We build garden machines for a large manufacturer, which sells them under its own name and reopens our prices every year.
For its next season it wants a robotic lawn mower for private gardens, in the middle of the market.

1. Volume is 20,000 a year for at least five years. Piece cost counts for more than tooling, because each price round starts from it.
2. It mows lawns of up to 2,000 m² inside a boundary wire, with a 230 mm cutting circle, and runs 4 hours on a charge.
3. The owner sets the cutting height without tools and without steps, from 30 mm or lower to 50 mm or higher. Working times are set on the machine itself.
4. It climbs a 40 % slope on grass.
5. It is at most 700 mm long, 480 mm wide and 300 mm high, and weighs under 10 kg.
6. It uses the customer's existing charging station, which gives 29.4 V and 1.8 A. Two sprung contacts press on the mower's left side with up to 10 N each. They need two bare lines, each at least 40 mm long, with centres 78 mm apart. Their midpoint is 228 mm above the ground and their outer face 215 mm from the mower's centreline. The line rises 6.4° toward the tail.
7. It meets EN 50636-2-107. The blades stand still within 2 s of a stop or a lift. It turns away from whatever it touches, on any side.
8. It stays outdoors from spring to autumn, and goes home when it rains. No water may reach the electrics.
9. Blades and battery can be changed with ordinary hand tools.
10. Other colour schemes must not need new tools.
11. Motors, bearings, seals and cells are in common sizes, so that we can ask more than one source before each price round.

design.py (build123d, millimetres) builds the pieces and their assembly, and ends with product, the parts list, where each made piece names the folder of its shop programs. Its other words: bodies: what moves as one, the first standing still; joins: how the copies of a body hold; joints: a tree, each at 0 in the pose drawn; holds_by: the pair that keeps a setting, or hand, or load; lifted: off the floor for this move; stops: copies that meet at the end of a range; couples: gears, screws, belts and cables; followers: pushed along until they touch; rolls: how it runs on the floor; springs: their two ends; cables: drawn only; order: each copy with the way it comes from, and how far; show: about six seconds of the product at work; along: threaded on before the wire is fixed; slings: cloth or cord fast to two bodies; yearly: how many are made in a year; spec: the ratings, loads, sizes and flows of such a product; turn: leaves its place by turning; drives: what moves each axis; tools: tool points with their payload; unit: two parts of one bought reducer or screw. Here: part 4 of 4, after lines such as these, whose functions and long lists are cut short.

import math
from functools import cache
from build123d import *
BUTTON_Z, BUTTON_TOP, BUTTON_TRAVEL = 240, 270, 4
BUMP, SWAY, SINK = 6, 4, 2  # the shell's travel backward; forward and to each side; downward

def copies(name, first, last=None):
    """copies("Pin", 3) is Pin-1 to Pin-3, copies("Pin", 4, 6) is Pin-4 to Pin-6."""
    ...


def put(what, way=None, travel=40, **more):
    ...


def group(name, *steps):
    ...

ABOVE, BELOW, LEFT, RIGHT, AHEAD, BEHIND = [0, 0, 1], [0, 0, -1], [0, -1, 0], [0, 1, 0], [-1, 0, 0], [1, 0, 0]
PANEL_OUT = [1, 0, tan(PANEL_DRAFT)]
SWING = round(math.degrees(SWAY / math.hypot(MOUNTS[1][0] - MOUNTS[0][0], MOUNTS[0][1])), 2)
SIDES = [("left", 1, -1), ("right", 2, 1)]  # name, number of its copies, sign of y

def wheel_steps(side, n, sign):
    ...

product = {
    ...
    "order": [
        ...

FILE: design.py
        put("@shell", ABOVE, 240), put(copies("Mount washer", 4), BELOW, 120), put(copies("Mount screw", 4), BELOW, 120), put(copies("Panel plug", 2), path=[[20 * v for v in PANEL_OUT], [0, 0, -70]]),
        put("Battery pad-3", BELOW, 35), group("battery", put("Battery-1"), put("Supply plug-3", ABOVE, 15)), put("@battery", BELOW, 65),
        group("battery cover", put("Battery cover-1"), put(copies("Battery pad", 2), ABOVE, 25), put("Battery seal-1", ABOVE, 10)),
        put("@battery cover", BELOW, 30), put(copies("Battery cover screw", 4), BELOW, 30),
        group("disc", put("Blade disc-1"), put(copies("Blade", 2), BELOW, 10), put(copies("Blade", 3, 4), ABOVE, 10), put(copies("Blade screw", 4), BELOW, 20), put(copies("Blade nut", 4), ABOVE, 12)),
        put("@disc", BELOW, 30), put(copies("Hub washer", 3), BELOW, 20), put(copies("Hub screw", 3), BELOW, 20),
        *(step for side in SIDES for step in wheel_steps(*side)),
    ],
    "show": [
        {"move": {"lid": 80}, "seconds": 0.7}, {"move": {"knob": 120}, "seconds": 0.6}, {"move": {"knob": -60}, "seconds": 0.6}, {"move": {"lid": 0}, "seconds": 0.6},
        {"move": {"roll": 400, "blade": 2880}, "seconds": 1.8, "steady": True}, {"move": {"bumper.slide": BUMP, "blade": 3240}, "seconds": 0.25, "steady": True},
        {"move": {"bumper.slide": 0, "blade": 3960, "left caster.turn": 180, "right caster.turn": -180}, "seconds": 0.5, "steady": True},
        {"move": {"roll": 300, "bumper.turn": SWING, "blade": 4680}, "seconds": 0.5, "steady": True}, {"move": {"roll": 200, "bumper.turn": 0, "blade": 5400}, "seconds": 0.5, "steady": True},
        {"move": {"bumper.slide": -SWAY, "blade": 5760}, "seconds": 0.25, "steady": True}, {"move": {"bumper.slide": 0, "stop": BUTTON_TRAVEL}, "seconds": 0.3}, {"move": {"stop": 0}, "seconds": 0.3},
    ],
    # The watts are the mean draw while it mows
    "spec": {"size": [630, 430, 270], "grams": 8900, "volts": 25.2, "watts": 30, "run_hours": 4},
}
